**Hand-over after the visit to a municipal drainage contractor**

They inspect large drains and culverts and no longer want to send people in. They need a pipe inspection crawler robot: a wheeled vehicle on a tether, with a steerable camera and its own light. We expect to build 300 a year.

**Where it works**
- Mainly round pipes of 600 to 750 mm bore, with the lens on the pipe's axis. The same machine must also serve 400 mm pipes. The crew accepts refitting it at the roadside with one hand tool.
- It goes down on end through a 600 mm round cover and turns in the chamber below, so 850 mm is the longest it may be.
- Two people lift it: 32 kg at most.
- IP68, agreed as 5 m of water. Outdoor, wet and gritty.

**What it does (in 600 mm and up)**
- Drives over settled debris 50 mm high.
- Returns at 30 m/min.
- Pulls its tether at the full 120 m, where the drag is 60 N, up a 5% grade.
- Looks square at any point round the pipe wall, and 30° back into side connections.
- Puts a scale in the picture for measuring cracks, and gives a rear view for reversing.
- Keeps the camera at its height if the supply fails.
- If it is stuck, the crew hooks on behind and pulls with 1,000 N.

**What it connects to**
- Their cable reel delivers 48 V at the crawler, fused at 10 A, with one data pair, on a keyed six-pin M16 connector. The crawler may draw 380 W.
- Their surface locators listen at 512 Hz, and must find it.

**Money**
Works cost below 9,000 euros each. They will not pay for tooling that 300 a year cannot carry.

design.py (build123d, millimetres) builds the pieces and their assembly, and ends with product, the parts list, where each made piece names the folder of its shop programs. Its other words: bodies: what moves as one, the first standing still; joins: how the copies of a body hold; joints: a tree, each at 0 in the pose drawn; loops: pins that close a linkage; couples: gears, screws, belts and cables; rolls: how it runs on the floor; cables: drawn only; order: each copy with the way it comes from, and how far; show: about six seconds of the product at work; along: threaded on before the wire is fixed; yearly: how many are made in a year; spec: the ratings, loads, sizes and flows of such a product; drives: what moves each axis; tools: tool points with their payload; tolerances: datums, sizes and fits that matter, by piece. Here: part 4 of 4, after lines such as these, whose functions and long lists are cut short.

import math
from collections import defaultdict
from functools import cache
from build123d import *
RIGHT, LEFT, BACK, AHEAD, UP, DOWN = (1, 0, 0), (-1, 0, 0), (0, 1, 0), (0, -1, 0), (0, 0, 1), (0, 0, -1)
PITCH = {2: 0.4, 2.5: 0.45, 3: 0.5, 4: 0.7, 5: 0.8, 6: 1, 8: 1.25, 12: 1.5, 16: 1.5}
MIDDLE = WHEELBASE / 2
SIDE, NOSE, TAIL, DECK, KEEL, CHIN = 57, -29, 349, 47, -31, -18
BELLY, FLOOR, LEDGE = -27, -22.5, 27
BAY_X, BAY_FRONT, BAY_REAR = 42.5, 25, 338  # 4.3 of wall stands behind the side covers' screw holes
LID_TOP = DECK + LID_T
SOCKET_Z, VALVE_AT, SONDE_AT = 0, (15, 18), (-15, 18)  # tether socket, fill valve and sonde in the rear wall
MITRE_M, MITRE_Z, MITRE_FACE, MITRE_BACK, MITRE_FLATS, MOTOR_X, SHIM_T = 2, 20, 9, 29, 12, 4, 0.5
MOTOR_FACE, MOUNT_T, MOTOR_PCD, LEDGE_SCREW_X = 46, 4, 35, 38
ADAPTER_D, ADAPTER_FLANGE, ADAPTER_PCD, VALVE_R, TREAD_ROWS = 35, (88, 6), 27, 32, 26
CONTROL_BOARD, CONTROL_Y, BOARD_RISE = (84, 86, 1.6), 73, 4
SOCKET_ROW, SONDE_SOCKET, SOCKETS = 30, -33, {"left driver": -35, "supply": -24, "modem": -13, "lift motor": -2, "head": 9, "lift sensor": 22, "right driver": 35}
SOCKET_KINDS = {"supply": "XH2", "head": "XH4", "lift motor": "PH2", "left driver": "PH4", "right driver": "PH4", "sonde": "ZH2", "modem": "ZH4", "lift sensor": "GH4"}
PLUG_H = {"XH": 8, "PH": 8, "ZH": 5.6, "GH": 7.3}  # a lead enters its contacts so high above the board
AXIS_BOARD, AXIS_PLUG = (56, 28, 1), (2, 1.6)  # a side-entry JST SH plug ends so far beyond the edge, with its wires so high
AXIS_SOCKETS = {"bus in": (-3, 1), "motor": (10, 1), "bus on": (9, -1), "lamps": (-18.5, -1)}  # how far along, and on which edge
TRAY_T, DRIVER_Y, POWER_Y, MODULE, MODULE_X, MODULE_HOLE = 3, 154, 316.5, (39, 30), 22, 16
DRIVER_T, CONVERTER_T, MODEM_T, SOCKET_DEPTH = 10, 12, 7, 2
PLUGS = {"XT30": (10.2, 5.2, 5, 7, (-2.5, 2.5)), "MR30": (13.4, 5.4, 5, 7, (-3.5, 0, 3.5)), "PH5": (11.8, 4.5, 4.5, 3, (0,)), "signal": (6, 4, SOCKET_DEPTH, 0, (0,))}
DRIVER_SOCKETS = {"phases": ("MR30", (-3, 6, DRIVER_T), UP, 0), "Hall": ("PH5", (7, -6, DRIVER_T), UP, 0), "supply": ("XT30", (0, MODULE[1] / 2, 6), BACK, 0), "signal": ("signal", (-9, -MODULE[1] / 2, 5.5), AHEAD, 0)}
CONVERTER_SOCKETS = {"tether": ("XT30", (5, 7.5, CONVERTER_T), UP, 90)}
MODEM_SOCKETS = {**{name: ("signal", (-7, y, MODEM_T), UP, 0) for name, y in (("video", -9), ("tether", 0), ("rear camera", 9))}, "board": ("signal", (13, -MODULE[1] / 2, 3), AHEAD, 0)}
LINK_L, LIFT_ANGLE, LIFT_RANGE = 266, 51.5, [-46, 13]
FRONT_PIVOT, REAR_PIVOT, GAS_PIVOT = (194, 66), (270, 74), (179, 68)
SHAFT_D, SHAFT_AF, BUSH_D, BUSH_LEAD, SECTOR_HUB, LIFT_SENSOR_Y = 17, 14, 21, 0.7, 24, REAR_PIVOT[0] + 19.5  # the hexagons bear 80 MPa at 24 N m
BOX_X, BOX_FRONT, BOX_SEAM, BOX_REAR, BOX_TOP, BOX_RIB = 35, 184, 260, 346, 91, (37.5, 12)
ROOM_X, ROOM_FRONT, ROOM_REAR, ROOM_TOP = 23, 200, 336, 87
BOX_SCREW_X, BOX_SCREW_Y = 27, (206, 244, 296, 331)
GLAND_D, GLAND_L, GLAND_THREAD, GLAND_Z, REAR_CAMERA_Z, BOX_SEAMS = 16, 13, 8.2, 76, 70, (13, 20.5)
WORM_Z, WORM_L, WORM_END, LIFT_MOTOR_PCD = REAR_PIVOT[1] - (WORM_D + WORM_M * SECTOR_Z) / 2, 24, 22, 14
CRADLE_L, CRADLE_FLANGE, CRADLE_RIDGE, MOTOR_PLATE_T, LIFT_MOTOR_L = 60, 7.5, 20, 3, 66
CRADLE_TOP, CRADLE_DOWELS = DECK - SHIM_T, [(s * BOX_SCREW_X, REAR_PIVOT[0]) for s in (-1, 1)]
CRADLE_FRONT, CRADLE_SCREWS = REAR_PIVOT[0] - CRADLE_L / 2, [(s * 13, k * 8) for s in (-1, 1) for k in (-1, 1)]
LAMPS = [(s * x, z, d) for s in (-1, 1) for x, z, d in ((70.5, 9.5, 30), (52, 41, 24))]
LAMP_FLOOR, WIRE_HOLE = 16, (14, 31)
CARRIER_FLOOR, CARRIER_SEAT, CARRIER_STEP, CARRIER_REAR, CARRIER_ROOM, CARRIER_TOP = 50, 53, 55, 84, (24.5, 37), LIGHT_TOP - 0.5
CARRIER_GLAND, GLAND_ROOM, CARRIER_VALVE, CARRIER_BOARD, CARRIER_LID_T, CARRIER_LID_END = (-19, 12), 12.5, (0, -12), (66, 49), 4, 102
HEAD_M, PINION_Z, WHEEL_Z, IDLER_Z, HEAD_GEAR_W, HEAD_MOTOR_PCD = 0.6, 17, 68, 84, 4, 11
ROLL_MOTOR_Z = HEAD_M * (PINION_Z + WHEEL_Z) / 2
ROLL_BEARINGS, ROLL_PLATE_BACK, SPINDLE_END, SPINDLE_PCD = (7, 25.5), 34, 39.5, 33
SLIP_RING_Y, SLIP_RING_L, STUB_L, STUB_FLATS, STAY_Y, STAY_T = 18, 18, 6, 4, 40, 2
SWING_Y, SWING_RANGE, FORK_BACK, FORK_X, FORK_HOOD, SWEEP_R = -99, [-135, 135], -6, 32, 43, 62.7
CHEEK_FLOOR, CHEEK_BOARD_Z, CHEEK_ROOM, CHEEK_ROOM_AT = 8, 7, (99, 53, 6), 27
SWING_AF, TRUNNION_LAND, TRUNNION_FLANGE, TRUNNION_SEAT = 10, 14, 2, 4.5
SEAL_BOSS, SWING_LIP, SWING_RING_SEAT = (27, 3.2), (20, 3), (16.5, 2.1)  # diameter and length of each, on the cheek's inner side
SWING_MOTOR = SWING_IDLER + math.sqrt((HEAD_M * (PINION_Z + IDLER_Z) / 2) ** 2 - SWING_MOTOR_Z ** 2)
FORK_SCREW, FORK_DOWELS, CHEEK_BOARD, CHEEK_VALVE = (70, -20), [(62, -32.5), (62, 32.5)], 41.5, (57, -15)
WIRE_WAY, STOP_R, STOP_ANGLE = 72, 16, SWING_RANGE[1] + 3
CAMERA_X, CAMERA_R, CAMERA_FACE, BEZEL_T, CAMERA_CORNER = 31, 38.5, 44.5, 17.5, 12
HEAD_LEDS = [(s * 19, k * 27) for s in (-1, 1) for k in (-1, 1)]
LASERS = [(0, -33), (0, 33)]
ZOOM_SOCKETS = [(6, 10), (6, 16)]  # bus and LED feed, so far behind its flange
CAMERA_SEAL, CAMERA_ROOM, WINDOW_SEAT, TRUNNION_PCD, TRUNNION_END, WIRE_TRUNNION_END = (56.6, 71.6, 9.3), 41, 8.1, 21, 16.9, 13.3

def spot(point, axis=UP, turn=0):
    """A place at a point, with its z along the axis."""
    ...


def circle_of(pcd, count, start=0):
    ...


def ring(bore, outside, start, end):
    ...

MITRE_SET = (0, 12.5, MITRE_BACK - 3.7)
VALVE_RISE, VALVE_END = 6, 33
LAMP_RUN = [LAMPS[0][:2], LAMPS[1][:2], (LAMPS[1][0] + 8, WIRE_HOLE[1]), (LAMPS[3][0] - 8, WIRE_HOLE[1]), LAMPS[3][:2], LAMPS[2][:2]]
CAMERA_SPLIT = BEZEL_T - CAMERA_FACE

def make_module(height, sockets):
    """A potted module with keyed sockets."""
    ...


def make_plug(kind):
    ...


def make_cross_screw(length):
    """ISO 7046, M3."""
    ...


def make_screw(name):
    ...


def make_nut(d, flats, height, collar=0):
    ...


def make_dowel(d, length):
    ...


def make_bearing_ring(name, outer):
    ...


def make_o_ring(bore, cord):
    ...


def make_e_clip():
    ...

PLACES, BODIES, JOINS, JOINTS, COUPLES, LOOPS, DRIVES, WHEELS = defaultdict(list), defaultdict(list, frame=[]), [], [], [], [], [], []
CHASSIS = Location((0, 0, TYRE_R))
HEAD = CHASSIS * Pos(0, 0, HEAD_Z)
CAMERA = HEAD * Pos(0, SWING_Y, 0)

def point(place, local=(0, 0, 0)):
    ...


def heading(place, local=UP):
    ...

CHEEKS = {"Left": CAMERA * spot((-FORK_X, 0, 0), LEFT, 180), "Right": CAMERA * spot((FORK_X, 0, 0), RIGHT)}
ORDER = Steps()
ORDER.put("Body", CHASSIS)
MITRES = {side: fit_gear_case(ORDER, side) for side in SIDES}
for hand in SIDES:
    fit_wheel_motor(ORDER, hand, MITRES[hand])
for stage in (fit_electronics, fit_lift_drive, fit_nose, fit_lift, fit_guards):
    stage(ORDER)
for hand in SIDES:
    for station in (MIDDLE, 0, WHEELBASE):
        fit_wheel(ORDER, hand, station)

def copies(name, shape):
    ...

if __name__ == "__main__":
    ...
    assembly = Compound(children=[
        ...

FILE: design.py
        *copies("Power converter", make_module(CONVERTER_T, CONVERTER_SOCKETS)),  # Power converter
        *copies("Tether modem", make_module(MODEM_T, MODEM_SOCKETS)),  # Tether modem
        *copies("Plug XT30", make_plug("XT30")),  # Plug XT30
        *copies("Plug MR30", make_plug("MR30")),  # Plug MR30
        *copies("Plug PH5", make_plug("PH5")),  # Plug PH5
        *copies("Nut M4", make_nut(4, 7, 3.2)),  # Nut M4
        *copies("Lock nut M6", make_nut(6, 10, 5.2, 1.8)),  # Lock nut M6
        *copies("E-clip", make_e_clip()),  # E-clip
        *copies("Thread lock button screw M5x10", make_screw("ISO7380 M5x10")),  # Thread lock button screw M5x10
        *copies("Thread lock button screw M8x16", make_screw("ISO7380 M8x16")),  # Thread lock button screw M8x16
        *copies("Countersunk screw M2.5x25", make_screw("ISO10642 M2.5x25")),  # Countersunk screw M2.5x25
        *copies("Countersunk screw M2x5", make_screw("ISO10642 M2x5")),  # Countersunk screw M2x5
        *copies("Countersunk screw M2x6", make_screw("ISO10642 M2x6")),  # Countersunk screw M2x6
        *copies("Countersunk screw M3x10", make_screw("ISO10642 M3x10")),  # Countersunk screw M3x10
        *copies("Countersunk screw M3x16", make_screw("ISO10642 M3x16")),  # Countersunk screw M3x16
        *copies("Cross screw M3x8", make_cross_screw(8)),  # Cross screw M3x8
        *copies("Cross screw M3x12", make_cross_screw(12)),  # Cross screw M3x12
        *copies("Cross screw M3x25", make_cross_screw(25)),  # Cross screw M3x25
        *copies("Countersunk screw M3x8", make_screw("ISO10642 M3x8")),  # Countersunk screw M3x8
        *copies("Countersunk screw M4x10", make_screw("ISO10642 M4x10")),  # Countersunk screw M4x10
        *copies("Screw M2.5x6", make_screw("ISO4762 M2.5x6")),  # Screw M2.5x6
        *copies("Screw M2x4", make_screw("ISO4762 M2x4")),  # Screw M2x4
        *copies("Screw M3x10", make_screw("ISO4762 M3x10")),  # Screw M3x10
        *copies("Screw M3x12", make_screw("ISO4762 M3x12")),  # Screw M3x12
        *copies("Screw M3x16", make_screw("ISO4762 M3x16")),  # Screw M3x16
        *copies("Screw M3x20", make_screw("ISO4762 M3x20")),  # Screw M3x20
        *copies("Screw M3x30", make_screw("ISO4762 M3x30")),  # Screw M3x30
        *copies("Screw M3x40", make_screw("ISO4762 M3x40")),  # Screw M3x40
        *copies("Screw M3x8", make_screw("ISO4762 M3x8")),  # Screw M3x8
        *copies("Screw M3x6", make_screw("ISO4762 M3x6")),  # Screw M3x6
        *copies("Screw M4x12", make_screw("ISO4762 M4x12")),  # Screw M4x12
        *copies("Screw M4x16", make_screw("ISO4762 M4x16")),  # Screw M4x16
        *copies("Screw M4x20", make_screw("ISO4762 M4x20")),  # Screw M4x20
        *copies("Screw M6x12", make_screw("ISO4762 M6x12")),  # Screw M6x12
        *copies("Screw M6x16", make_screw("ISO4762 M6x16")),  # Screw M6x16
        *copies("Screw M6x20", make_screw("ISO4762 M6x20")),  # Screw M6x20
        *copies("Screw M8x50", make_screw("ISO4762 M8x50")),  # Screw M8x50
        *copies("Set screw M4x5", make_screw("ISO4026 M4x5")),  # Set screw M4x5
        *copies("Set screw M4x6", make_screw("ISO4026 M4x6")),  # Set screw M4x6
        *copies("Dowel 3x10", make_dowel(3, 10)),  # Dowel 3x10
        *copies("Dowel 4x10", make_dowel(4, 10)),  # Dowel 4x10
        *copies("Dowel 4x16", make_dowel(4, 16)),  # Dowel 4x16
        *copies("Dowel 4x8", make_dowel(4, 8)),  # Dowel 4x8
        *copies("Spring pin 5x24", make_dowel(5.02, SECTOR_HUB) - ring(0, 2.6, 0, SECTOR_HUB)),  # Spring pin 5x24
        *copies("Idler pin", make_dowel(8, 22)),  # Idler pin
        *copies("O-ring 3x1", make_o_ring(3, 1)),  # O-ring 3x1
        *copies("O-ring 4x1", make_o_ring(4, 1)),  # O-ring 4x1
        *copies("O-ring 19.5x1", make_o_ring(19.5, 1)),  # O-ring 19.5x1
        *copies("O-ring 16.5x1", make_o_ring(16.5, 1)),  # O-ring 16.5x1
        *copies("O-ring 14x1.5", make_o_ring(14, 1.5)),  # O-ring 14x1.5
        *copies("O-ring 14.5x1.5", make_o_ring(14.5, 1.5)),  # O-ring 14.5x1.5
        *copies("O-ring 25x1.5", make_o_ring(25, 1.5)),  # O-ring 25x1.5
        *copies("O-ring 31x1.5", make_o_ring(31, 1.5)),  # O-ring 31x1.5
        *copies("O-ring 13.5x1.5", make_o_ring(13.5, 1.5)),  # O-ring 13.5x1.5
        *copies("O-ring 20x1.5", make_o_ring(20, 1.5)),  # O-ring 20x1.5
        *copies("O-ring 24x1.5", make_o_ring(24, 1.5)),  # O-ring 24x1.5
        *copies("O-ring 31.5x1.5", make_o_ring(31.5, 1.5)),  # O-ring 31.5x1.5
        *copies("O-ring 34.5x1.5", make_o_ring(34.5, 1.5)),  # O-ring 34.5x1.5
        *copies("O-ring 33.5x1.5", make_o_ring(33.5, 1.5)),  # O-ring 33.5x1.5
        *copies("O-ring 9.5x1.5", make_o_ring(9.5, 1.5)),  # O-ring 9.5x1.5
        *copies("Bearing 6002 outer ring", make_bearing_ring("6002", True)),  # Bearing 6002 outer ring
        *copies("Bearing 6002 inner ring", make_bearing_ring("6002", False)),  # Bearing 6002 inner ring
        *copies("Bearing 6904 outer ring", make_bearing_ring("6904", True)),  # Bearing 6904 outer ring
        *copies("Bearing 6904 inner ring", make_bearing_ring("6904", False)),  # Bearing 6904 inner ring
        *copies("Bearing 7901 outer ring", make_bearing_ring("7901", True)),  # Bearing 7901 outer ring
        *copies("Bearing 7901 inner ring", make_bearing_ring("7901", False)),  # Bearing 7901 inner ring
        *copies("Bearing 6801 outer ring", make_bearing_ring("6801", True)),  # Bearing 6801 outer ring
        *copies("Bearing 6801 inner ring", make_bearing_ring("6801", False)),  # Bearing 6801 inner ring
        *copies("Bearing 6804 outer ring", make_bearing_ring("6804", True)),  # Bearing 6804 outer ring
        *copies("Bearing 6804 inner ring", make_bearing_ring("6804", False)),  # Bearing 6804 inner ring
    ])


def thread(male, d, start, end, pitch=None, at=(0, 0)):
    return {"male": male, "d": d, "pitch": pitch or PITCH[d], "from": [*at, start], "to": [*at, end]}


def made(folder, material, finish, **words):
    return {"folder": folder, "material": material, "finish": finish, **words}


def bought(name, finish, grams, **words):
    return {"bought": name, "finish": finish, "grams": grams, **words}


def standard_parts():
    """Screws that have no lock nut or patch of their own go in with medium thread lock."""
    kinds = {"Screw": "ISO4762", "Countersunk screw": "ISO10642", "Thread lock button screw": "ISO7380", "Set screw": "ISO4026", "Dowel": "ISO2338", "Nut": "ISO4032", "Lock nut": "ISO7040"}
    special = {"6904": ("deep groove ball bearing 6904-2RS, 20 x 37 x 9", 24, 12), "7901": ("angular contact ball bearing 7901 A, 12 x 24 x 6", 7, 4)}
    parts = {"E-clip": {"bought": "DIN6799 9"}}
    for name in PLACES:
        kind, _, size = name.rpartition(" ")
        if kind in kinds:
            parts[name] = {"bought": f"{kinds[kind]} {size}", "finish": BRIGHT, "material": "stainless steel 304"}
        elif kind == "O-ring":
            parts[name] = {"bought": f"ORING {size}", "material": "rubber NBR"}
        elif kind == "Cross screw":
            parts[name] = bought(f"cross-recessed countersunk screw ISO 7046 {size}, stainless", BRIGHT, round(0.05 * int(size[3:]) + 0.1, 1), threads=[thread(True, 3, -int(size[3:]), -1.65)])
        elif kind.startswith("Bearing"):
            _, number, which, _ = name.split()
            parts[name] = bought(special[number][0], "steel", special[number][1 + (which == "inner")]) if number in special else {"bought": f"BEARING {number}"}
    return parts


ALUMINIUM, STAINLESS, SHEET, STEEL, GEAR_STEEL, BRASS = "aluminium 6061-T6", "stainless steel 303", "stainless steel 304", "mild steel S235", "case-hardening steel 16MnCr5", "brass C360"
ROD, HARD_STAINLESS = "structural steel S355", "stainless steel 420"
BLACK, GREY, POWDER, RUBBER, BRIGHT = "#232426 anodised aluminium", "#3a3c42 anodised aluminium", "#232426 paint", "black rubber", "stainless steel"
WHEEL_MOTOR = "brushless DC motor with planetary gearhead, 42 mm, 24 V 80 W, 126:1, 12.5 N m, 22 N m peak, with Hall encoder"
LIFT_MOTOR = "DC motor with planetary gearhead, 22 mm, 24 V 15 W, 84:1, 1.2 N m, with suppression"
HEAD_MOTOR = "DC motor with planetary gearhead, 16 mm, 24 V 3 W, 256:1, 0.25 N m, with magnetic encoder, slip clutch and suppression"
GAS_SPRING = "gas spring 4/12, 75 stroke, 40 N"
RED, SHEATH, PHASES = "#b3261e plastic", "#2b2b2e plastic", ("#6b4226 plastic", "#2b2b2e plastic", "#85888c plastic")
BOARD_PLUG = {name: LEDGE + BOARD_RISE + CONTROL_BOARD[2] + PLUG_H[kind[:2]] for name, kind in SOCKET_KINDS.items()}
SLIP_RING = "capsule slip ring 12.5 mm, 12 ways, 2 A, stub with two flats"


def cable(d, body, base, *stations, finish=SHEATH):
    """A lead within one body; a station is a point and the way that the lead runs there."""
    return {"d": d, "finish": finish, "through": [[body, point(base, p), list(way)] for p, way in stations]}


def run(d, body, base, *corners, finish=SHEATH):
    """A lead along straight runs, which bends of 3.3 diameters join."""
    points = [Vector(c) for c in corners]
    ways = [(b - a).normalized() for a, b in zip(points, points[1:])]
    stations, radius = [(points[0], ways[0])], 3.3 * d
    for corner, a, b in zip(points[1:], ways, ways[1:]):
        angle, about = a.get_angle(b), Axis((0, 0, 0), a.cross(b))
        start, spoke, steps = corner - a * radius * math.tan(math.radians(angle / 2)), a.cross(about.direction) * radius, math.ceil(angle / 31)
        stations += [(start - spoke + spoke.rotate(about, angle * k / steps), a.rotate(about, angle * k / steps)) for k in range(steps + 1)]
    return cable(d, body, base, *[(tuple(p), heading(base, tuple(way))) for p, way in [*stations, (points[-1], ways[-1])]], finish=finish)


def joined(first, *rest):
    return {**first, "through": [station for lead in (first, *rest) for station in lead["through"]]}


def cores(lead, *wires):
    """Lays wires side by side along a lead's way; each has a diameter, a finish and its place across the way."""
    stations, side = [], Plane((0, 0, 0), z_dir=lead["through"][0][2]).x_dir
    for body, at, way in lead["through"]:
        side = (side - Vector(way) * side.dot(Vector(way))).normalized()
        stations.append((body, Plane(at, side, way).location, way))
    return [{"d": d, "finish": finish, "through": [[body, point(place, (u, v, 0)), way] for body, place, way in stations]} for d, finish, u, v in wires]


def twin(lead):
    """A red and a black core, together as wide as the lead."""
    d = lead["d"] / 2
    return cores(lead, (d, RED, d / 2, 0), (d, SHEATH, -d / 2, 0))


def harness(lead):
    """A red and a black core of AWG 28, beside a bundle of four signal cores."""
    return cores(lead, (0.8, RED, 0.4, -0.5), (0.8, SHEATH, -0.4, -0.5), (1.2, "white plastic", 0, 0.45))


def bus(lead):
    """Two red and two black thin-walled cores of AWG 28, one to each supply contact of a bus plug, beside a bundle of four signal cores."""
    supply = [(0.6, colour, s * u, v) for s, colour in ((1, RED), (-1, SHEATH)) for u, v in ((0.3, -0.65), (0.7, -0.2))]
    return cores(lead, *supply, (1.2, "white plastic", 0, 0.45))


def contacts(s, y, socket):
    """Where the cores leave a plug on the left (-1) or right (1) module of a tray."""
    kind, *place = socket
    _, _, inside, outside, pins = PLUGS[kind]
    return [point(Pos(s * MODULE_X, y, LEDGE + TRAY_T) * spot(*place), (u, 0, outside or -inside)) for u in pins]


def over(end, z):
    """The last two corners of a lead that comes down on a plug from a height."""
    return (end[0], end[1], z), tuple(end)


def lead_in_bay(d, *corners, **words):
    return run(d, "frame", CHASSIS, *corners, **words)


def power_cables():
    """Single cores: 1.5 mm2 (2.4 across) from tether to converter to drivers, 0.5 mm2 (1.6) to the control board."""
    lead, under, tether, leads = lead_in_bay, LEDGE + TRAY_T, TAIL - 14, []
    inlet, left, right = contacts(-1, POWER_Y, CONVERTER_SOCKETS["tether"]), *(contacts(s, DRIVER_Y, DRIVER_SOCKETS["supply"]) for s in (-1, 1))
    for k, colour in enumerate((RED, SHEATH)):
        outlet = lambda x, y, z: ((x, y, under), (x, y, z))
        rise = lambda end: ((end[0], 209, end[2]), tuple(end))
        pin = (SOCKETS["supply"] - 1.25 + 2.5 * k, CONTROL_Y + SOCKET_ROW, BOARD_PLUG["supply"])
        leads += [lead(d, *corners, finish=colour) for d, *corners in (
            (2.4, (0, tether, 3 * k - 4), (0, 322 + 3 * k, 3 * k - 4), (0, 322 + 3 * k, 57), *over(inlet[k], 57)),
            (2.4, *outlet(3 * k - 17.5, 307, 17), (3 * k - 17.5, 294, 17), (3.5 * k - 25, 275, 17), (3.5 * k - 25, 232, 17), *rise(left[k])),
            (2.4, *outlet(-11.5, 316 + 3.5 * k, 8), (8 + k, 295.4 + 2.8 * k, 8), (26.3 + 3 * k, 295.4 + 2.8 * k, 8), (26.3 + 3 * k, 222, 8), *rise(right[k])),
            (1.6, *outlet(2.5 * k - 18, 312, 12), (2.5 * k - 18, 296, 12), (2.5 * k - 30, 282, 12), (2.5 * k - 30, 240, 12), (2.5 * k - 30, 222, 32), (2 * k - 35, 212, 45), (2 * k - 35, 134, 45), (pin[0], 114, 46), *over(pin, 46)))]
    return leads


def motor_cables():
    """Each wheel motor has three phases of 0.75 mm2 (1.9 across) and a five-core lead for its Hall sensors (3)."""
    lead, leads, arch = lead_in_bay, [], 53.3

    def start(s, angle, d):
        at = lambda r, y: (s * (MOTOR_X + r * math.cos(math.radians(angle))), MIDDLE + s * y, r * math.sin(math.radians(angle)))
        return at(20.5, MOTOR_FACE + 78), at(20.6 + 3.3 * d, MOTOR_FACE + 78), at(20.6 + 3.3 * d, MOTOR_FACE + (34 if s > 0 else 20 if d < 3 else 58))

    (left, right), ([left_hall], [right_hall]) = ([contacts(s, DRIVER_Y, DRIVER_SOCKETS[name]) for s in (-1, 1)] for name in ("phases", "Hall"))
    for k, (angle, colour) in enumerate(zip((56, 50, 44), PHASES)):
        x, u, end = right[k][0], -12.5 - 2.5 * k, left[2 - k]
        leads.append(lead(1.9, *start(1, angle, 1.9), (x, 208, 42), (x, 175, 42), (x, 171, arch), *over(right[k], arch), finish=colour))
        leads.append(lead(1.9, *start(-1, angle, 1.9), (u, 111, 24.5), (u, 127, 24.5), (u, 127, arch), (end[0], 146, arch), *over(end, arch), finish=colour))
    x = right_hall[0]
    leads.append(lead(3, *start(1, 35, 3), (x, 211, 40.5), (x, 170, 40.5), (x, 164.5, 53), *over(right_hall, 53)))
    leads.append(lead(3, *start(-1, 35, 3), (-27, 70, 26.3), (-9, 92, 26.3), (-9, 128, 26.3), (-9, 128, 53), *over(left_hall, 53)))
    return leads


def signal_cables():
    """Every lead from the lid has a service loop, so that it is plugged in with the lid held 100 above the body."""
    lead, loop = lead_in_bay, 53.5
    plug = lambda name, z: over((SOCKETS[name], CONTROL_Y + SOCKET_ROW, BOARD_PLUG[name]), z)
    modem = lambda name: contacts(1, POWER_Y, MODEM_SOCKETS[name])[0]
    back = lambda name, between, x, y: ((between, 148, loop), (between, 120, loop), (x, 88, loop), (x, y, loop), (SOCKETS[name], y, loop), *plug(name, loop))
    outlet, sonde_up = modem("board"), BAY_FRONT + 2.4
    leads = [
        lead(2, (0, TAIL - 14, 3), (0, 328.2, 3), (0, 328.2, 46), *over(modem("tether"), 46)),
        lead(2.5, outlet, (outlet[0], 234, outlet[2]), (33.5, 212, 45), (33.5, 141, 45), (24, 122, 49), (SOCKETS["modem"], 120, 49), *plug("modem", 49)),
        *twin(lead(1.5, (SONDE_AT[0], TAIL - 10, SONDE_AT[1]), (SONDE_AT[0], 329, SONDE_AT[1]), (SONDE_AT[0], 326, 2), (-18, 298, 2), (-23, 280, 2), (-23, 236, 2), (-11, 210, 24.5), (-11, 147, 24.5), (4, 136, 24.5),
             (4, sonde_up, 24.5), (4, sonde_up, 45.8), *over((0, CONTROL_Y + SONDE_SOCKET, BOARD_PLUG["sonde"]), 45.8))),
        # From the lid
        lead(2, (0, ROOM_REAR, REAR_CAMERA_Z), (0, 304, REAR_CAMERA_Z), (-19, 304, 74), (-19, 330, 80), (14, 330, 80), *over(modem("rear camera"), 60)),
        lead(2, (2, BOX_FRONT + 2, GLAND_Z), (2, 210, GLAND_Z), (-14, 234, 64), (-16, 250, 56), (-16, 298, 57), (-6, 320, 63), (12, 320, 60), *over(modem("video"), 52)),
        lead(3, (-1.5, BOX_FRONT + 2, GLAND_Z), (-1.5, 214, GLAND_Z), (-14, 216, 58), (-14, 216, 44.8), (-13, 177, 44.8), (-4, 162, loop), *back("head", 0.5, -23, 50)),
        lead(2.5, (17, LIFT_SENSOR_Y, REAR_PIVOT[1] - 7), (17, LIFT_SENSOR_Y, 55), (17, 228, 54), (-20, 228, 52), (-20, 212, 45), (-18, 177, 45), (-9, 162, loop), *back("lift sensor", -4, -29, 42)),
        *twin(lead(2, (0, CRADLE_FRONT - MOTOR_PLATE_T - LIFT_MOTOR_L, WORM_Z + 6), (0, 165, WORM_Z + 6), *back("lift motor", 5, -17, 58))),
    ]
    for s, name in ((-1, "left driver"), (1, "right driver")):
        [(x, y, z)] = contacts(s, DRIVER_Y, DRIVER_SOCKETS["signal"])
        leads.append(lead(1.5, (x, y, z), (x, 133, z), (SOCKETS[name], 114, 45.7), *plug(name, 45.7)))
    return leads


def carrier_cables():
    """All four leads come up through the slots, with length to spare, and are plugged in under the carrier's lid."""
    (x, z), (mouth, height), floor, gland = WIRE_HOLE, AXIS_PLUG, LAMP_FLOOR - 0.8, CARRIER_GLAND
    lead = lambda d, *corners, **words: run(d, "carrier", HEAD, *corners, **words)

    def plug(name, start, side=22.8, apart=0):
        (u, edge), top = AXIS_SOCKETS[name], CARRIER_BOARD[1] + AXIS_BOARD[2] + height
        y = CARRIER_BOARD[0] + u + apart
        return (-edge * side, y, start), (-edge * side, y, top), (-edge * (AXIS_BOARD[1] / 2 + mouth), y, top)

    def star(lamp, toward, apart=0):
        centre = Vector(lamp[0], floor, lamp[1])
        return tuple(centre + (Vector(toward[0], floor, toward[1]) - centre).normalized() * 10 + Vector(apart, 0, 0))

    leads = [
        *bus(lead(2, (gland[0], CARRIER_STEP - 3, gland[1]), (gland[0], 44.5, gland[1]), (-22.8, 46.5, 34), *plug("bus in", 34))),
        *harness(lead(2, (-4, 66, ROLL_MOTOR_Z + 6.5), *plug("motor", ROLL_MOTOR_Z + 6.5))),
        *bus(lead(2, (0, SLIP_RING_Y + SLIP_RING_L + STUB_L, 0), (0, CARRIER_FLOOR - 1.2, 0), (17, CARRIER_FLOOR - 1.2, 24), *plug("bus on", 24))),
        lead(1, star(LAMPS[1], (LAMP_RUN[2][0], z + 2)), (LAMP_RUN[2][0] + 2, floor, z + 1.5), (LAMP_RUN[3][0] - 2, floor, z + 1.5), star(LAMPS[3], (LAMP_RUN[3][0], z + 2))),
    ]
    for s, (big, small), bend, colour in ((-1, LAMPS[:2], LAMP_RUN[2], SHEATH), (1, LAMPS[2:], LAMP_RUN[3], RED)):
        leads.append(lead(1, star(small, (bend[0], z - 2)), (bend[0], floor - 1.5, z - 1), (x + s * 0.7, floor - 1.5, z - 1), (x + s * 0.7, 38, z - 1), *plug("lamps", z - 1, 22, -s * 0.7), finish=colour))
        leads += [lead(1, star(small, big, apart), star(big, small, apart), finish=tint) for apart, tint in ((0.8, RED), (-0.8, SHEATH))]
    return leads


def fork_cables():
    """The camera's two leads take a slack turn round the trunnion before they enter it."""
    (mouth, height), way = AXIS_PLUG, WIRE_WAY
    seat = CHEEK_BOARD_Z + AXIS_BOARD[2] + height
    lead = lambda d, *corners: run(d, "fork", CHEEKS["Right"], *corners)

    def plug(name, wide):
        u, edge = AXIS_SOCKETS[name]
        return (CHEEK_BOARD + u, edge * wide, seat), (CHEEK_BOARD + u, edge * (AXIS_BOARD[1] / 2 + mouth), seat)

    leads = [
        *bus(lead(2, (SLIP_RING_Y - SWING_Y, 0, -FORK_X), (way, 0, -FORK_X), (way, 0, -20), (way, 17, -8), (way, 17, 13.2), (60, 25, 13.2), *plug("bus in", 25))),
        *harness(lead(1.6, (SWING_MOTOR - 1, 20, 5 - FORK_X), (SWING_MOTOR - 1, 20, 10.2), *plug("motor", 21.9))),
        cable(0.3, "camera", CAMERA, ((15.25, CAMERA_SPLIT, 0), AHEAD), ((15.25, WINDOW_SEAT - CAMERA_FACE, 0), AHEAD)),
    ]
    turns = ((bus, 2, "bus on", 23.5, [(-16, -23.5, seat), (-16, 16, 10), (12.5, 16, 12.5), (12.5, -1, 16.4)], (-1.2, -1, 16.4), 27),
             (twin, 1.4, "lamps", 20.8, [(-12.5, -19.5, seat), (-12.5, 12.5, 10.5), (10, 12.5, 13.5), (10.1, 1.6, 15.5)], (0.8, 1.6, 15.5), 24))
    for (wires, d, name, wide, turn, (u, v, over), top), (x, behind) in zip(turns, ZOOM_SOCKETS):
        y = CAMERA_SPLIT + behind
        leads += wires(joined(lead(d, *plug(name, wide)[::-1], *turn, (u, v, over), (u, v, 8)), run(d, "camera", CAMERA, (28, u, v), (19.25, u, v), (19.25, y, v), (19.25, y, top), (x, y, top), (x, y, 19.5 - SOCKET_DEPTH))))
    for s in (-1, 1):
        for u, v, depth in [(u, v, 10) for u, v in HEAD_LEDS if v * s > 0] + [(0, s * (LASERS[1][1] - 2.5), 9.5)]:
            aside = [(0.7 * u, -4, s * 30.5), (0.9 * u, -19, s * 30.5), (u, CAMERA_SPLIT + 1.5, v)] if u else [(0, -4, v)]
            leads += twin(run(1.5, "camera", CAMERA, (0.7 * u, -4, s * 19.5), *aside, (u, depth - CAMERA_FACE, v)))
    return leads


def lift_cable():
    """PUR drag chain cable, 235 long between its glands. As the lift folds, its 31 of slack become one flat bow to the right, of radius 50, clear of slab and brace."""
    (x, z), bow = CARRIER_GLAND, (("frame", (2, 152, 83), (0.18, -0.74, 0.65)), ("right front link", (7, 142, 130), (-0.11, 0.13, 0.99)), ("rear links", (0, 126, 221), (-0.45, -0.42, 0.79)))
    foot = cable(8, "frame", CHASSIS, ((0, BOX_FRONT + 2, GLAND_Z), AHEAD), ((0, BOX_FRONT - GLAND_L, GLAND_Z), AHEAD), finish="#f2661b plastic")
    head = cable(8, "carrier", HEAD, ((x, CARRIER_STEP + GLAND_L, z), AHEAD), ((x, CARRIER_STEP - 3, z), AHEAD))
    return joined(foot, *[cable(8, body, CHASSIS, station) for body, *station in bow], head)


# Supply: 48 V from the reel's battery, fused there at 10 A, through the tether socket. The stop button is on the reel and
#   cuts this supply; the control board's watchdog drops all drivers 0.5 s after the link is lost.
#   A red and a black core of 1.5 mm2 take it (8 A) to the converter's XT30 socket.
# 24 V 21 A, power converter with its own current limit: each wheel driver (two cores of 1.5 mm2, XT30 plug) and the control board
#   (two cores of 0.5 mm2, JST XH plug, 3 A fuse). With both sides stalled and all else on they take 2 x 6 + 2.5 = 14.5 A.
# 24 V to the head: its own 1.6 A fuse on the control board, the lift cable on a JST XH plug, and two contacts a pole in each bus plug.
#   The head takes 1.0 A, and 1.4 A with both motors at their limit; of that 0.7 A goes on through the slip ring.
# 12 V 1.5 A, control board: modem and rear camera, which take 0.4 A through a JST ZH plug.
# 3.3 V 0.1 A, on each board: controller, CAN transceiver and sensors.
# Wheel motors (4 A, held to 6 A at stall): one 8 A driver module each, by three phases of 0.75 mm2 (8 A/mm2 at most) on an MR30 plug;
#   their Hall sensors by a five-core lead on a JST PH plug; speed and way from the control board by 1.5 mm leads.
# Lift motor (0.6 A): bridge on the control board, two cores of AWG 26. The bridge holds it to 0.64 A, which is 1.3 N m at the gearhead and 24 N m at
#   the lift's shaft; the controller switches it off when the lift stands for 0.5 s. Its angle sensor: four-core 2.5 mm lead to a JST GH plug on the same board.
# Sonde (0.04 A): switched output of the control board, on a JST ZH plug. Attitude and pressure sensors: on the control board.
# Orange lift cable: 24 V and CAN from the control board, and the video pair from the modem, to the axis board in the carrier.
# Roll motor (held to 0.3 A) and the four lamps (one string, 0.6 A): bridge and LED driver of that board. The slip ring takes 24 V, CAN and video on to the fork.
# Swing motor (held to 0.3 A), its encoder and the head LEDs (two strings of two): axis board in the right cheek, whose tilt sensor gives the roll angle.
# Bus and LED leads run through the wire trunnion to the zoom block, which passes the LEDs' feed on and switches the lasers and the window's film.
# No brakes: the worm locks the lift; wheels and head are held by their motors, through the gearheads.
CABLES = [lift_cable(), *power_cables(), *motor_cables(), *signal_cables(), *carrier_cables(), *fork_cables()]


def drawing(datums, *features):
    return {"general": "ISO 2768-mK", "datums": [list(p) for p in datums], "features": [{"at": list(at), **words} for at, words in features]}


# The swing seals' seats and lands, and the holes that set the worm to its sector
SEAL_SEAT, LAND, LOCATED = {"size": "H7", "position": 0.05, "ra": 0.8}, {"size": "h6", "ra": 0.4}, {"position": 0.05}
CHEEK_DRAWING = drawing([(20, 25, 0), (0, 0, CHEEK_FLOOR - 2)], ((SWING_LIP[0] / 2, 0, -1), SEAL_SEAT), ((SWING_RING_SEAT[0] / 2, 0, 1), SEAL_SEAT))
TRUNNION_DRAWING = drawing([(12, 0, -TRUNNION_SEAT), (5.985, 0, -TRUNNION_SEAT - 0.5)], ((TRUNNION_LAND / 2, 0, 0), LAND))
TOLERANCES = {
    "Left cheek": CHEEK_DRAWING, "Right cheek": CHEEK_DRAWING, "Trunnion": TRUNNION_DRAWING, "Wire trunnion": TRUNNION_DRAWING,
    "Lift housing": drawing([(0, BOX_FRONT + 5, LID_TOP), (BOX_SCREW_X, *REAR_PIVOT)], *[((x, y, LID_TOP + 3), LOCATED) for x, y in CRADLE_DOWELS]),
    "Worm cradle": drawing([(BOX_SCREW_X, CRADLE_TOP - WORM_Z, 15), (0, 0, 5)], ((-BOX_SCREW_X, CRADLE_TOP - WORM_Z - 3, CRADLE_L / 2), LOCATED)),
}

product = {
    "name": "Pipe inspection crawler robot",
    "yearly": 300,
    "pieces": {
        "Body": made("body", "aluminium A356", BLACK),
        "Side cover": made("side_cover", ALUMINIUM, BLACK),
        "Lid": made("lid", ALUMINIUM, BLACK),
        "Right corner cap": made("right_cap", ALUMINIUM, GREY),
        "Left corner cap": made("left_cap", ALUMINIUM, GREY),
        "Nose cover": made("nose_cover", "acetal (POM)", "#242527 plastic"),
        "Nose plate": made("nose_plate", ALUMINIUM, BLACK),
        "Guard bracket": made("guard_bracket", STEEL, POWDER),
        "Guard socket": made("guard_socket", STEEL, POWDER),
        "Guard": made("guard", ROD, "#3c3d40 paint"),
        "Tow bail": made("tow_bail", ROD, POWDER),
        "Bail plate": made("bail_plate", STEEL, POWDER),
        "End axle": made("end_axle", HARD_STAINLESS, BRIGHT),
        "Drive axle": made("drive_axle", HARD_STAINLESS, BRIGHT),
        "Axle gear": made("axle_gear", GEAR_STEEL, "steel"),
        "Idler gear": made("idler_gear", GEAR_STEEL, "steel"),
        "Seal carrier": made("seal_carrier", STAINLESS, BRIGHT),
        "Pinion saddle": made("pinion_saddle", ALUMINIUM, "aluminium"),
        "Motor mount": made("motor_mount", ALUMINIUM, "aluminium"),
        "Wheel hub": made("wheel_hub", ALUMINIUM, "aluminium"),
        "Solid tyre": made("solid_tyre", "rubber NBR", RUBBER),
        "Wheel adapter": made("wheel_adapter", ALUMINIUM, BLACK),
        "Control board": made("control_board", "FR4", "green plastic"),
        "Axis board": made("axis_board", "FR4", "green plastic"),
        "Driver tray": made("driver_tray", "aluminium 5052-H32", "aluminium"),
        "Power tray": made("power_tray", "aluminium 5052-H32", "aluminium"),
        "Lift housing": made("lift_housing", ALUMINIUM, BLACK),
        "Lift shaft": made("lift_shaft", HARD_STAINLESS, BRIGHT),
        "Shaft bush": made("shaft_bush", "acetal (POM)", "black plastic"),
        "Bush cap": made("bush_cap", ALUMINIUM, BLACK),
        "Worm": made("worm", "alloy steel 42CrMo4", "steel"),
        "Worm motor block": made("motor_block", ALUMINIUM, "aluminium"),
        "Worm cradle": made("worm_cradle", ALUMINIUM, "aluminium"),
        "Cradle shim": made("cradle_shim", SHEET, BRIGHT),

        "Rear link": made("rear_link", SHEET, "#55565a paint"),
        "Front link": made("front_link", SHEET, BRIGHT),
        "Link keeper": made("link_keeper", SHEET, BRIGHT),
        "Top bar": made("top_bar", SHEET, BRIGHT),
        "Pivot bush": made("pivot_bush", "acetal (POM)", "white plastic"),
        "Brace": made("brace", ALUMINIUM, BLACK),
        "Light housing": made("light_housing", ALUMINIUM, BLACK),
        "Light cover": made("light_cover", ALUMINIUM, BLACK),
        "Roll plate": made("roll_plate", ALUMINIUM, "aluminium"),
        "Head carrier": made("carrier", ALUMINIUM, BLACK),
        "Carrier lid": made("carrier_lid", ALUMINIUM, BLACK),
        "Slip ring stay": made("slip_ring_stay", SHEET, BRIGHT),
        "Roll spindle": made("roll_spindle", STAINLESS, BRIGHT, threads=[thread(True, 20, ROLL_BEARINGS[1] + 7.5, SPINDLE_END, 1)]),
        "Roll gear": made("roll_gear", BRASS, "brass"),
        "Swing gear": made("swing_gear", BRASS, "brass"),
        "Swing idler": made("swing_idler", BRASS, "brass"),
        "Head pinion": made("head_pinion", STAINLESS, BRIGHT),
        "Fork base": made("fork_base", ALUMINIUM, GREY),
        "Left cheek": made("left_cheek", ALUMINIUM, GREY),
        "Right cheek": made("right_cheek", ALUMINIUM, GREY),
        "Left cheek cover": made("left_cheek_cover", ALUMINIUM, GREY),
        "Right cheek cover": made("right_cheek_cover", ALUMINIUM, GREY),
        "Trunnion": made("trunnion", STAINLESS, BRIGHT),
        "Wire trunnion": made("wire_trunnion", STAINLESS, BRIGHT),
        "Camera housing": made("camera_housing", ALUMINIUM, "aluminium"),
        "Camera bezel": made("bezel", ALUMINIUM, "aluminium", threads=[thread(False, 14, -8, 0, 1, p) for p in LASERS]),
        "Window plate": made("window_plate", SHEET, BRIGHT),
        "Window ring": made("window_ring", BRASS, "brass"),
        "Laser insert": made("laser_insert", BRASS, "brass", threads=[thread(True, 14, -7.5, 0, 1)]),
        "Wheel gearmotor": bought(WHEEL_MOTOR, "steel", 620, threads=[thread(False, 4, -8.8, 0, at=p) for p in circle_of(MOTOR_PCD, 4, 45)]),
        "Wheel gearmotor shaft": bought(WHEEL_MOTOR, "steel", 30),
        "Lift gearmotor": bought(LIFT_MOTOR, "steel", 125, threads=[thread(False, 2, -4.4, 0, at=p) for p in circle_of(LIFT_MOTOR_PCD, 3, 90)]),
        "Lift gearmotor shaft": bought(LIFT_MOTOR, "steel", 4),
        "Head gearmotor": bought(HEAD_MOTOR, "steel", 45, threads=[thread(False, 2, -4.4, 0, at=p) for p in circle_of(HEAD_MOTOR_PCD, 2)]),
        "Head gearmotor shaft": bought(HEAD_MOTOR, "steel", 1),
        "Mitre gear": bought("mitre gear m2 z20, face 9, bore 15 with two flats 12 apart, case-hardened", "blackened steel", 66, threads=[{"male": False, "d": 4, "pitch": 0.7, "from": [0, MITRE_FLATS / 2, MITRE_SET[2]], "to": list(MITRE_SET)}]),
        "Mitre pinion": bought("mitre gear m2 z20, face 9, bore 12, long ground hub 20 with ring groove, case-hardened", "blackened steel", 87),
        "Worm sector": bought("throated bronze worm wheel m1.25 z48, right hand, for an 18 worm, bore 17, cut to a sector and cross-drilled", "phosphor bronze", 135, material="phosphor bronze"),
        "Needle bearing": bought("drawn cup needle roller bearing HK0810, 8 x 12 x 10", "steel", 3),
        "Idler pin": bought("hardened and ground dowel pin ISO 8734 8x22", "steel", 8.6),
        "Shim ring": bought("shim ring DIN 988 15 x 21 x 0.5", "steel", 0.6),
        "Lift shim ring": bought("shim ring DIN 988 17 x 24 x 0.5, stainless", BRIGHT, 0.9),
        "Retaining ring 12": bought("constant-section snap ring, a spring clip for a 12 shaft, stainless", BRIGHT, 0.4, flexible=True),
        "Retaining ring 15": bought("constant-section snap ring, a spring clip for a 15 shaft, stainless", BRIGHT, 0.6, flexible=True),
        "Retaining ring 20": bought("constant-section snap ring, a spring clip for a 20 shaft", "steel", 1.2, flexible=True),
        "Key 6x14": bought("parallel key DIN 6885 A 6x6x14", "steel", 3.6),
        "Key 4x25": bought("parallel key DIN 6885 A 4x4x25", "steel", 3),
        "Key 5x18": bought("parallel key DIN 6885 A 5x5x18, stainless", BRIGHT, 3.3),
        "Spring pin 5x24": bought("coiled spring pin ISO 8748 5x24, heavy duty", "blackened steel", 2.6),
        "Key 2x8": bought("parallel key DIN 6885 A 2x2x8", "steel", 0.2),
        "Axle lip seal": bought("rotary shaft lip seal 20 x 28 x 4 NBR", RUBBER, 2, material="rubber NBR"),
        "Roll lip seal": bought("rotary shaft lip seal 24 x 32 x 4 NBR", RUBBER, 2, material="rubber NBR"),
        "Swing lip seal": bought("rotary shaft lip seal 14 x 20 x 3 NBR", RUBBER, 1, material="rubber NBR"),
        "Lid seal": bought("O-ring 257 x 1.5 NBR", RUBBER, 2, material="rubber NBR"),
        "Side cover seal": bought("O-ring 250 x 1.5 NBR", RUBBER, 2, material="rubber NBR"),
        "Lift housing seal": bought("O-ring 128 x 1.5 NBR", RUBBER, 1, material="rubber NBR"),
        "Carrier seal": bought("O-ring 65 x 1.5 NBR", RUBBER, 0.5, material="rubber NBR"),
        "Carrier lid seal": bought("O-ring 70 x 1.5 NBR", RUBBER, 0.5, material="rubber NBR"),
        "Lamp seal": bought("O-ring 160 x 1.5 NBR", RUBBER, 1.1, material="rubber NBR"),
        "Cheek seal": bought("O-ring 96 x 1 NBR", RUBBER, 0.3, material="rubber NBR"),
        "Wire way seal": bought("O-ring 25.5 x 1 NBR", RUBBER, 0.1, material="rubber NBR"),
        "Cheek wire sleeve": bought("silicone sleeving, 10 bore, cut to 7", "white plastic", 0.1, material="silicone"),
        "Roll plate wire sleeve": bought("silicone sleeving, 6 bore, cut to 15", "white plastic", 0.1, material="silicone"),
        "Camera seal": bought("O-ring 75 x 1 NBR", RUBBER, 0.3, material="rubber NBR"),
        "Tyre": bought("pneumatic tyre 4.10-4, knobby, with inner tube", RUBBER, 1050, material="rubber NR"),
        "Tyre valve": bought("bent tube valve TR87", "brass", 12, threads=[thread(True, 6, VALVE_END - 8, VALVE_END, 0.8, (VALVE_R, 0))]),
        "Valve cap": bought("valve cap", "black plastic", 1, threads=[thread(False, 6, 0, 8, 0.8)]),
        "Rim half": bought("half of a 4 inch split steel rim", "#dfe6f5 paint", 215, material="steel DC01"),
        "Wheel washer": bought("thick washer DIN 7349 M8, stainless", BRIGHT, 9),
        "Gas spring rod": bought(GAS_SPRING, "chrome", 18),
        "Gas spring cylinder": bought(GAS_SPRING, "black paint", 48),
        "Gas spring spacer": bought("nylon spacer 5 x 8 x 4", "white plastic", 0.2),
        "Shoulder screw 8x12": bought("shoulder screw ISO 7379 8x12 M6, stainless, thread lock", BRIGHT, 12, threads=[thread(True, 6, -11, 0)]),
        "Shoulder screw 8x16": bought("shoulder screw ISO 7379 8x16 M6, stainless, thread lock", BRIGHT, 13, threads=[thread(True, 6, -11, 0)]),
        "Shoulder screw 5x6": bought("shoulder screw 5x6 M4, stainless, thread lock", BRIGHT, 3.5, threads=[thread(True, 4, -12, 0)]),
        "Shoulder screw 5x10": bought("shoulder screw 5x10 M4, stainless", BRIGHT, 4, threads=[thread(True, 4, -8.5, 0)]),
        "Spindle lock nut": bought("lock nut KM4, M20x1, thread lock", "steel", 19, threads=[thread(False, 20, 0, 6, 1)]),
        "Slip ring": bought(SLIP_RING, "black plastic", 8),
        "Slip ring stub": bought(SLIP_RING, "black plastic", 1),
        "Cable gland": bought("short cable gland M16x1.5 with seal, for cable 6 to 9, IP68, nickel-plated brass", "chrome", 18, threads=[thread(True, GLAND_D, -5, 0)]),
        "Tether socket": bought("six-pin bulkhead socket M16, keyed, IP68, 48 V 10 A, with seal", BRIGHT, 55, threads=[thread(True, 16, -14, 0)]),
        "Fill valve": bought("fill valve M8 with cap and seal", "brass", 12, threads=[thread(True, 8, -10, 0)]),
        "Head valve plug": bought("flush pressure valve M10x0.75 with seal, stainless", BRIGHT, 4, threads=[thread(True, 10, -2, 0, 0.75)]),
        "Rear camera": bought("rear camera 2.1 MP with LED ring, M20 bulkhead, IP68, 12 V 2 W", BRIGHT, 35, threads=[thread(True, 20, -10, 0, 1.5)]),
        "Zoom camera block": bought("10x zoom camera block 2.1 MP with video encoder and two switched outputs, 24 V 4 W", "#14181a plastic", 130),
        "Camera window": bought("sapphire window 40 x 3 with defogging film, 24 V 1 W", "clear", 15, material="glass"),
        "Head LED": bought("potted LED lamp 11 mm with lens, 3 V 1 W", "#c9d2d6 plastic", 2),
        "Laser module": bought("laser diode module 6 mm, 650 nm, 3.3 V 1 mW", "black plastic", 1),
        "Laser window": bought("sapphire window 4 x 1", "clear", 0.05, material="glass"),
        "Lamp LED": bought("LED on a 20 mm star, 3 V 3 W", "#e6d65c plastic", 2),
        "Large reflector": bought("LED reflector 29 mm", "#94989c plastic", 2),
        "Small reflector": bought("LED reflector 23 mm", "#94989c plastic", 1.5),
        "Large lamp glass": bought("toughened glass disc 34 x 2", "clear", 4.5, material="glass"),
        "Small lamp glass": bought("toughened glass disc 28 x 2", "clear", 3.1, material="glass"),
        "Large lamp washer": bought("PTFE washer 30 x 34 x 0.3", "black plastic", 0.1, material="PTFE"),
        "Small lamp washer": bought("PTFE washer 24 x 28 x 0.3", "black plastic", 0.1, material="PTFE"),
        "Lift magnet": bought("encoder ring magnet 17 x 24 x 4", "blackened steel", 4.5),
        "Swing magnet": bought("encoder ring magnet 12 x 20 x 3", "blackened steel", 3),
        "Lift angle sensor": bought("potted magnetic angle encoder with end switches, 3.3 V", "black plastic", 4),
        "Sonde": bought("locating sonde 512 Hz, ferrite rod potted in plastic, IP68, M10x1 stud with seal, 24 V 1 W", "black plastic", 30, threads=[thread(True, 10, -10, 0, 1)]),
        "Desiccant cartridge": bought("silica gel cartridge 27 x 12", "white plastic", 6),
        "Board spacer": bought("spacer 3.2 x 6 x 4", "aluminium", 0.3),
        "Stay spacer": bought("spacer 3.2 x 6 x 6", "aluminium", 0.4),
        "Wheel motor driver": bought("brushless motor driver module 24 V 8 A, 15 A peak, potted", "black plastic", 28),
        "Power converter": bought("DC-DC buck converter module, potted, 48 V to 24 V 21 A, 500 W, with flying output leads", "black plastic", 45),
        "Tether modem": bought("two-wire Ethernet modem with switch and CAN bridge, 12 V 3 W", "black plastic", 25),
        "Plug XT30": bought("two-pole power plug XT30, keyed, 15 A", "#e0b422 plastic", 1.2),
        "Plug MR30": bought("three-pole power plug MR30, keyed, 15 A", "#e0b422 plastic", 1.8),
        "Plug PH5": bought("five-pole plug JST PHR-5, keyed, 2 A", "white plastic", 0.3),
        **standard_parts(),
    },
    "bodies": dict(BODIES),
    "joins": JOINS,
    "joints": JOINTS,
    "loops": LOOPS,
    "couples": COUPLES,
    "drives": DRIVES,
    "rolls": {"along": list(AHEAD), "wheels": WHEELS},
    "tools": [{"on": "Camera window-1", "at": point(CAMERA, (0, 5 - CAMERA_FACE, 0)), "payload_kg": 0}],
    "tolerances": TOLERANCES,
    "cables": CABLES,
    "order": list(ORDER),
    "show": [
        {"move": {"lift": LIFT_RANGE[0], "roll": 250}, "seconds": 1.5},
        {"move": {"lift": LIFT_RANGE[1], "roll": 400}, "seconds": 1.5},
        {"light": True, "move": {"swing": 90}, "seconds": 0.8},
        {"move": {"head roll": 360}, "seconds": 2},
        {"move": {"swing": 0, "lift": 0}, "seconds": 0.8},
    ],
    "spec": {"grams": 25000, "volts": 48, "watts": 380, "ip": 68, "use": "outdoor, wet"},
}
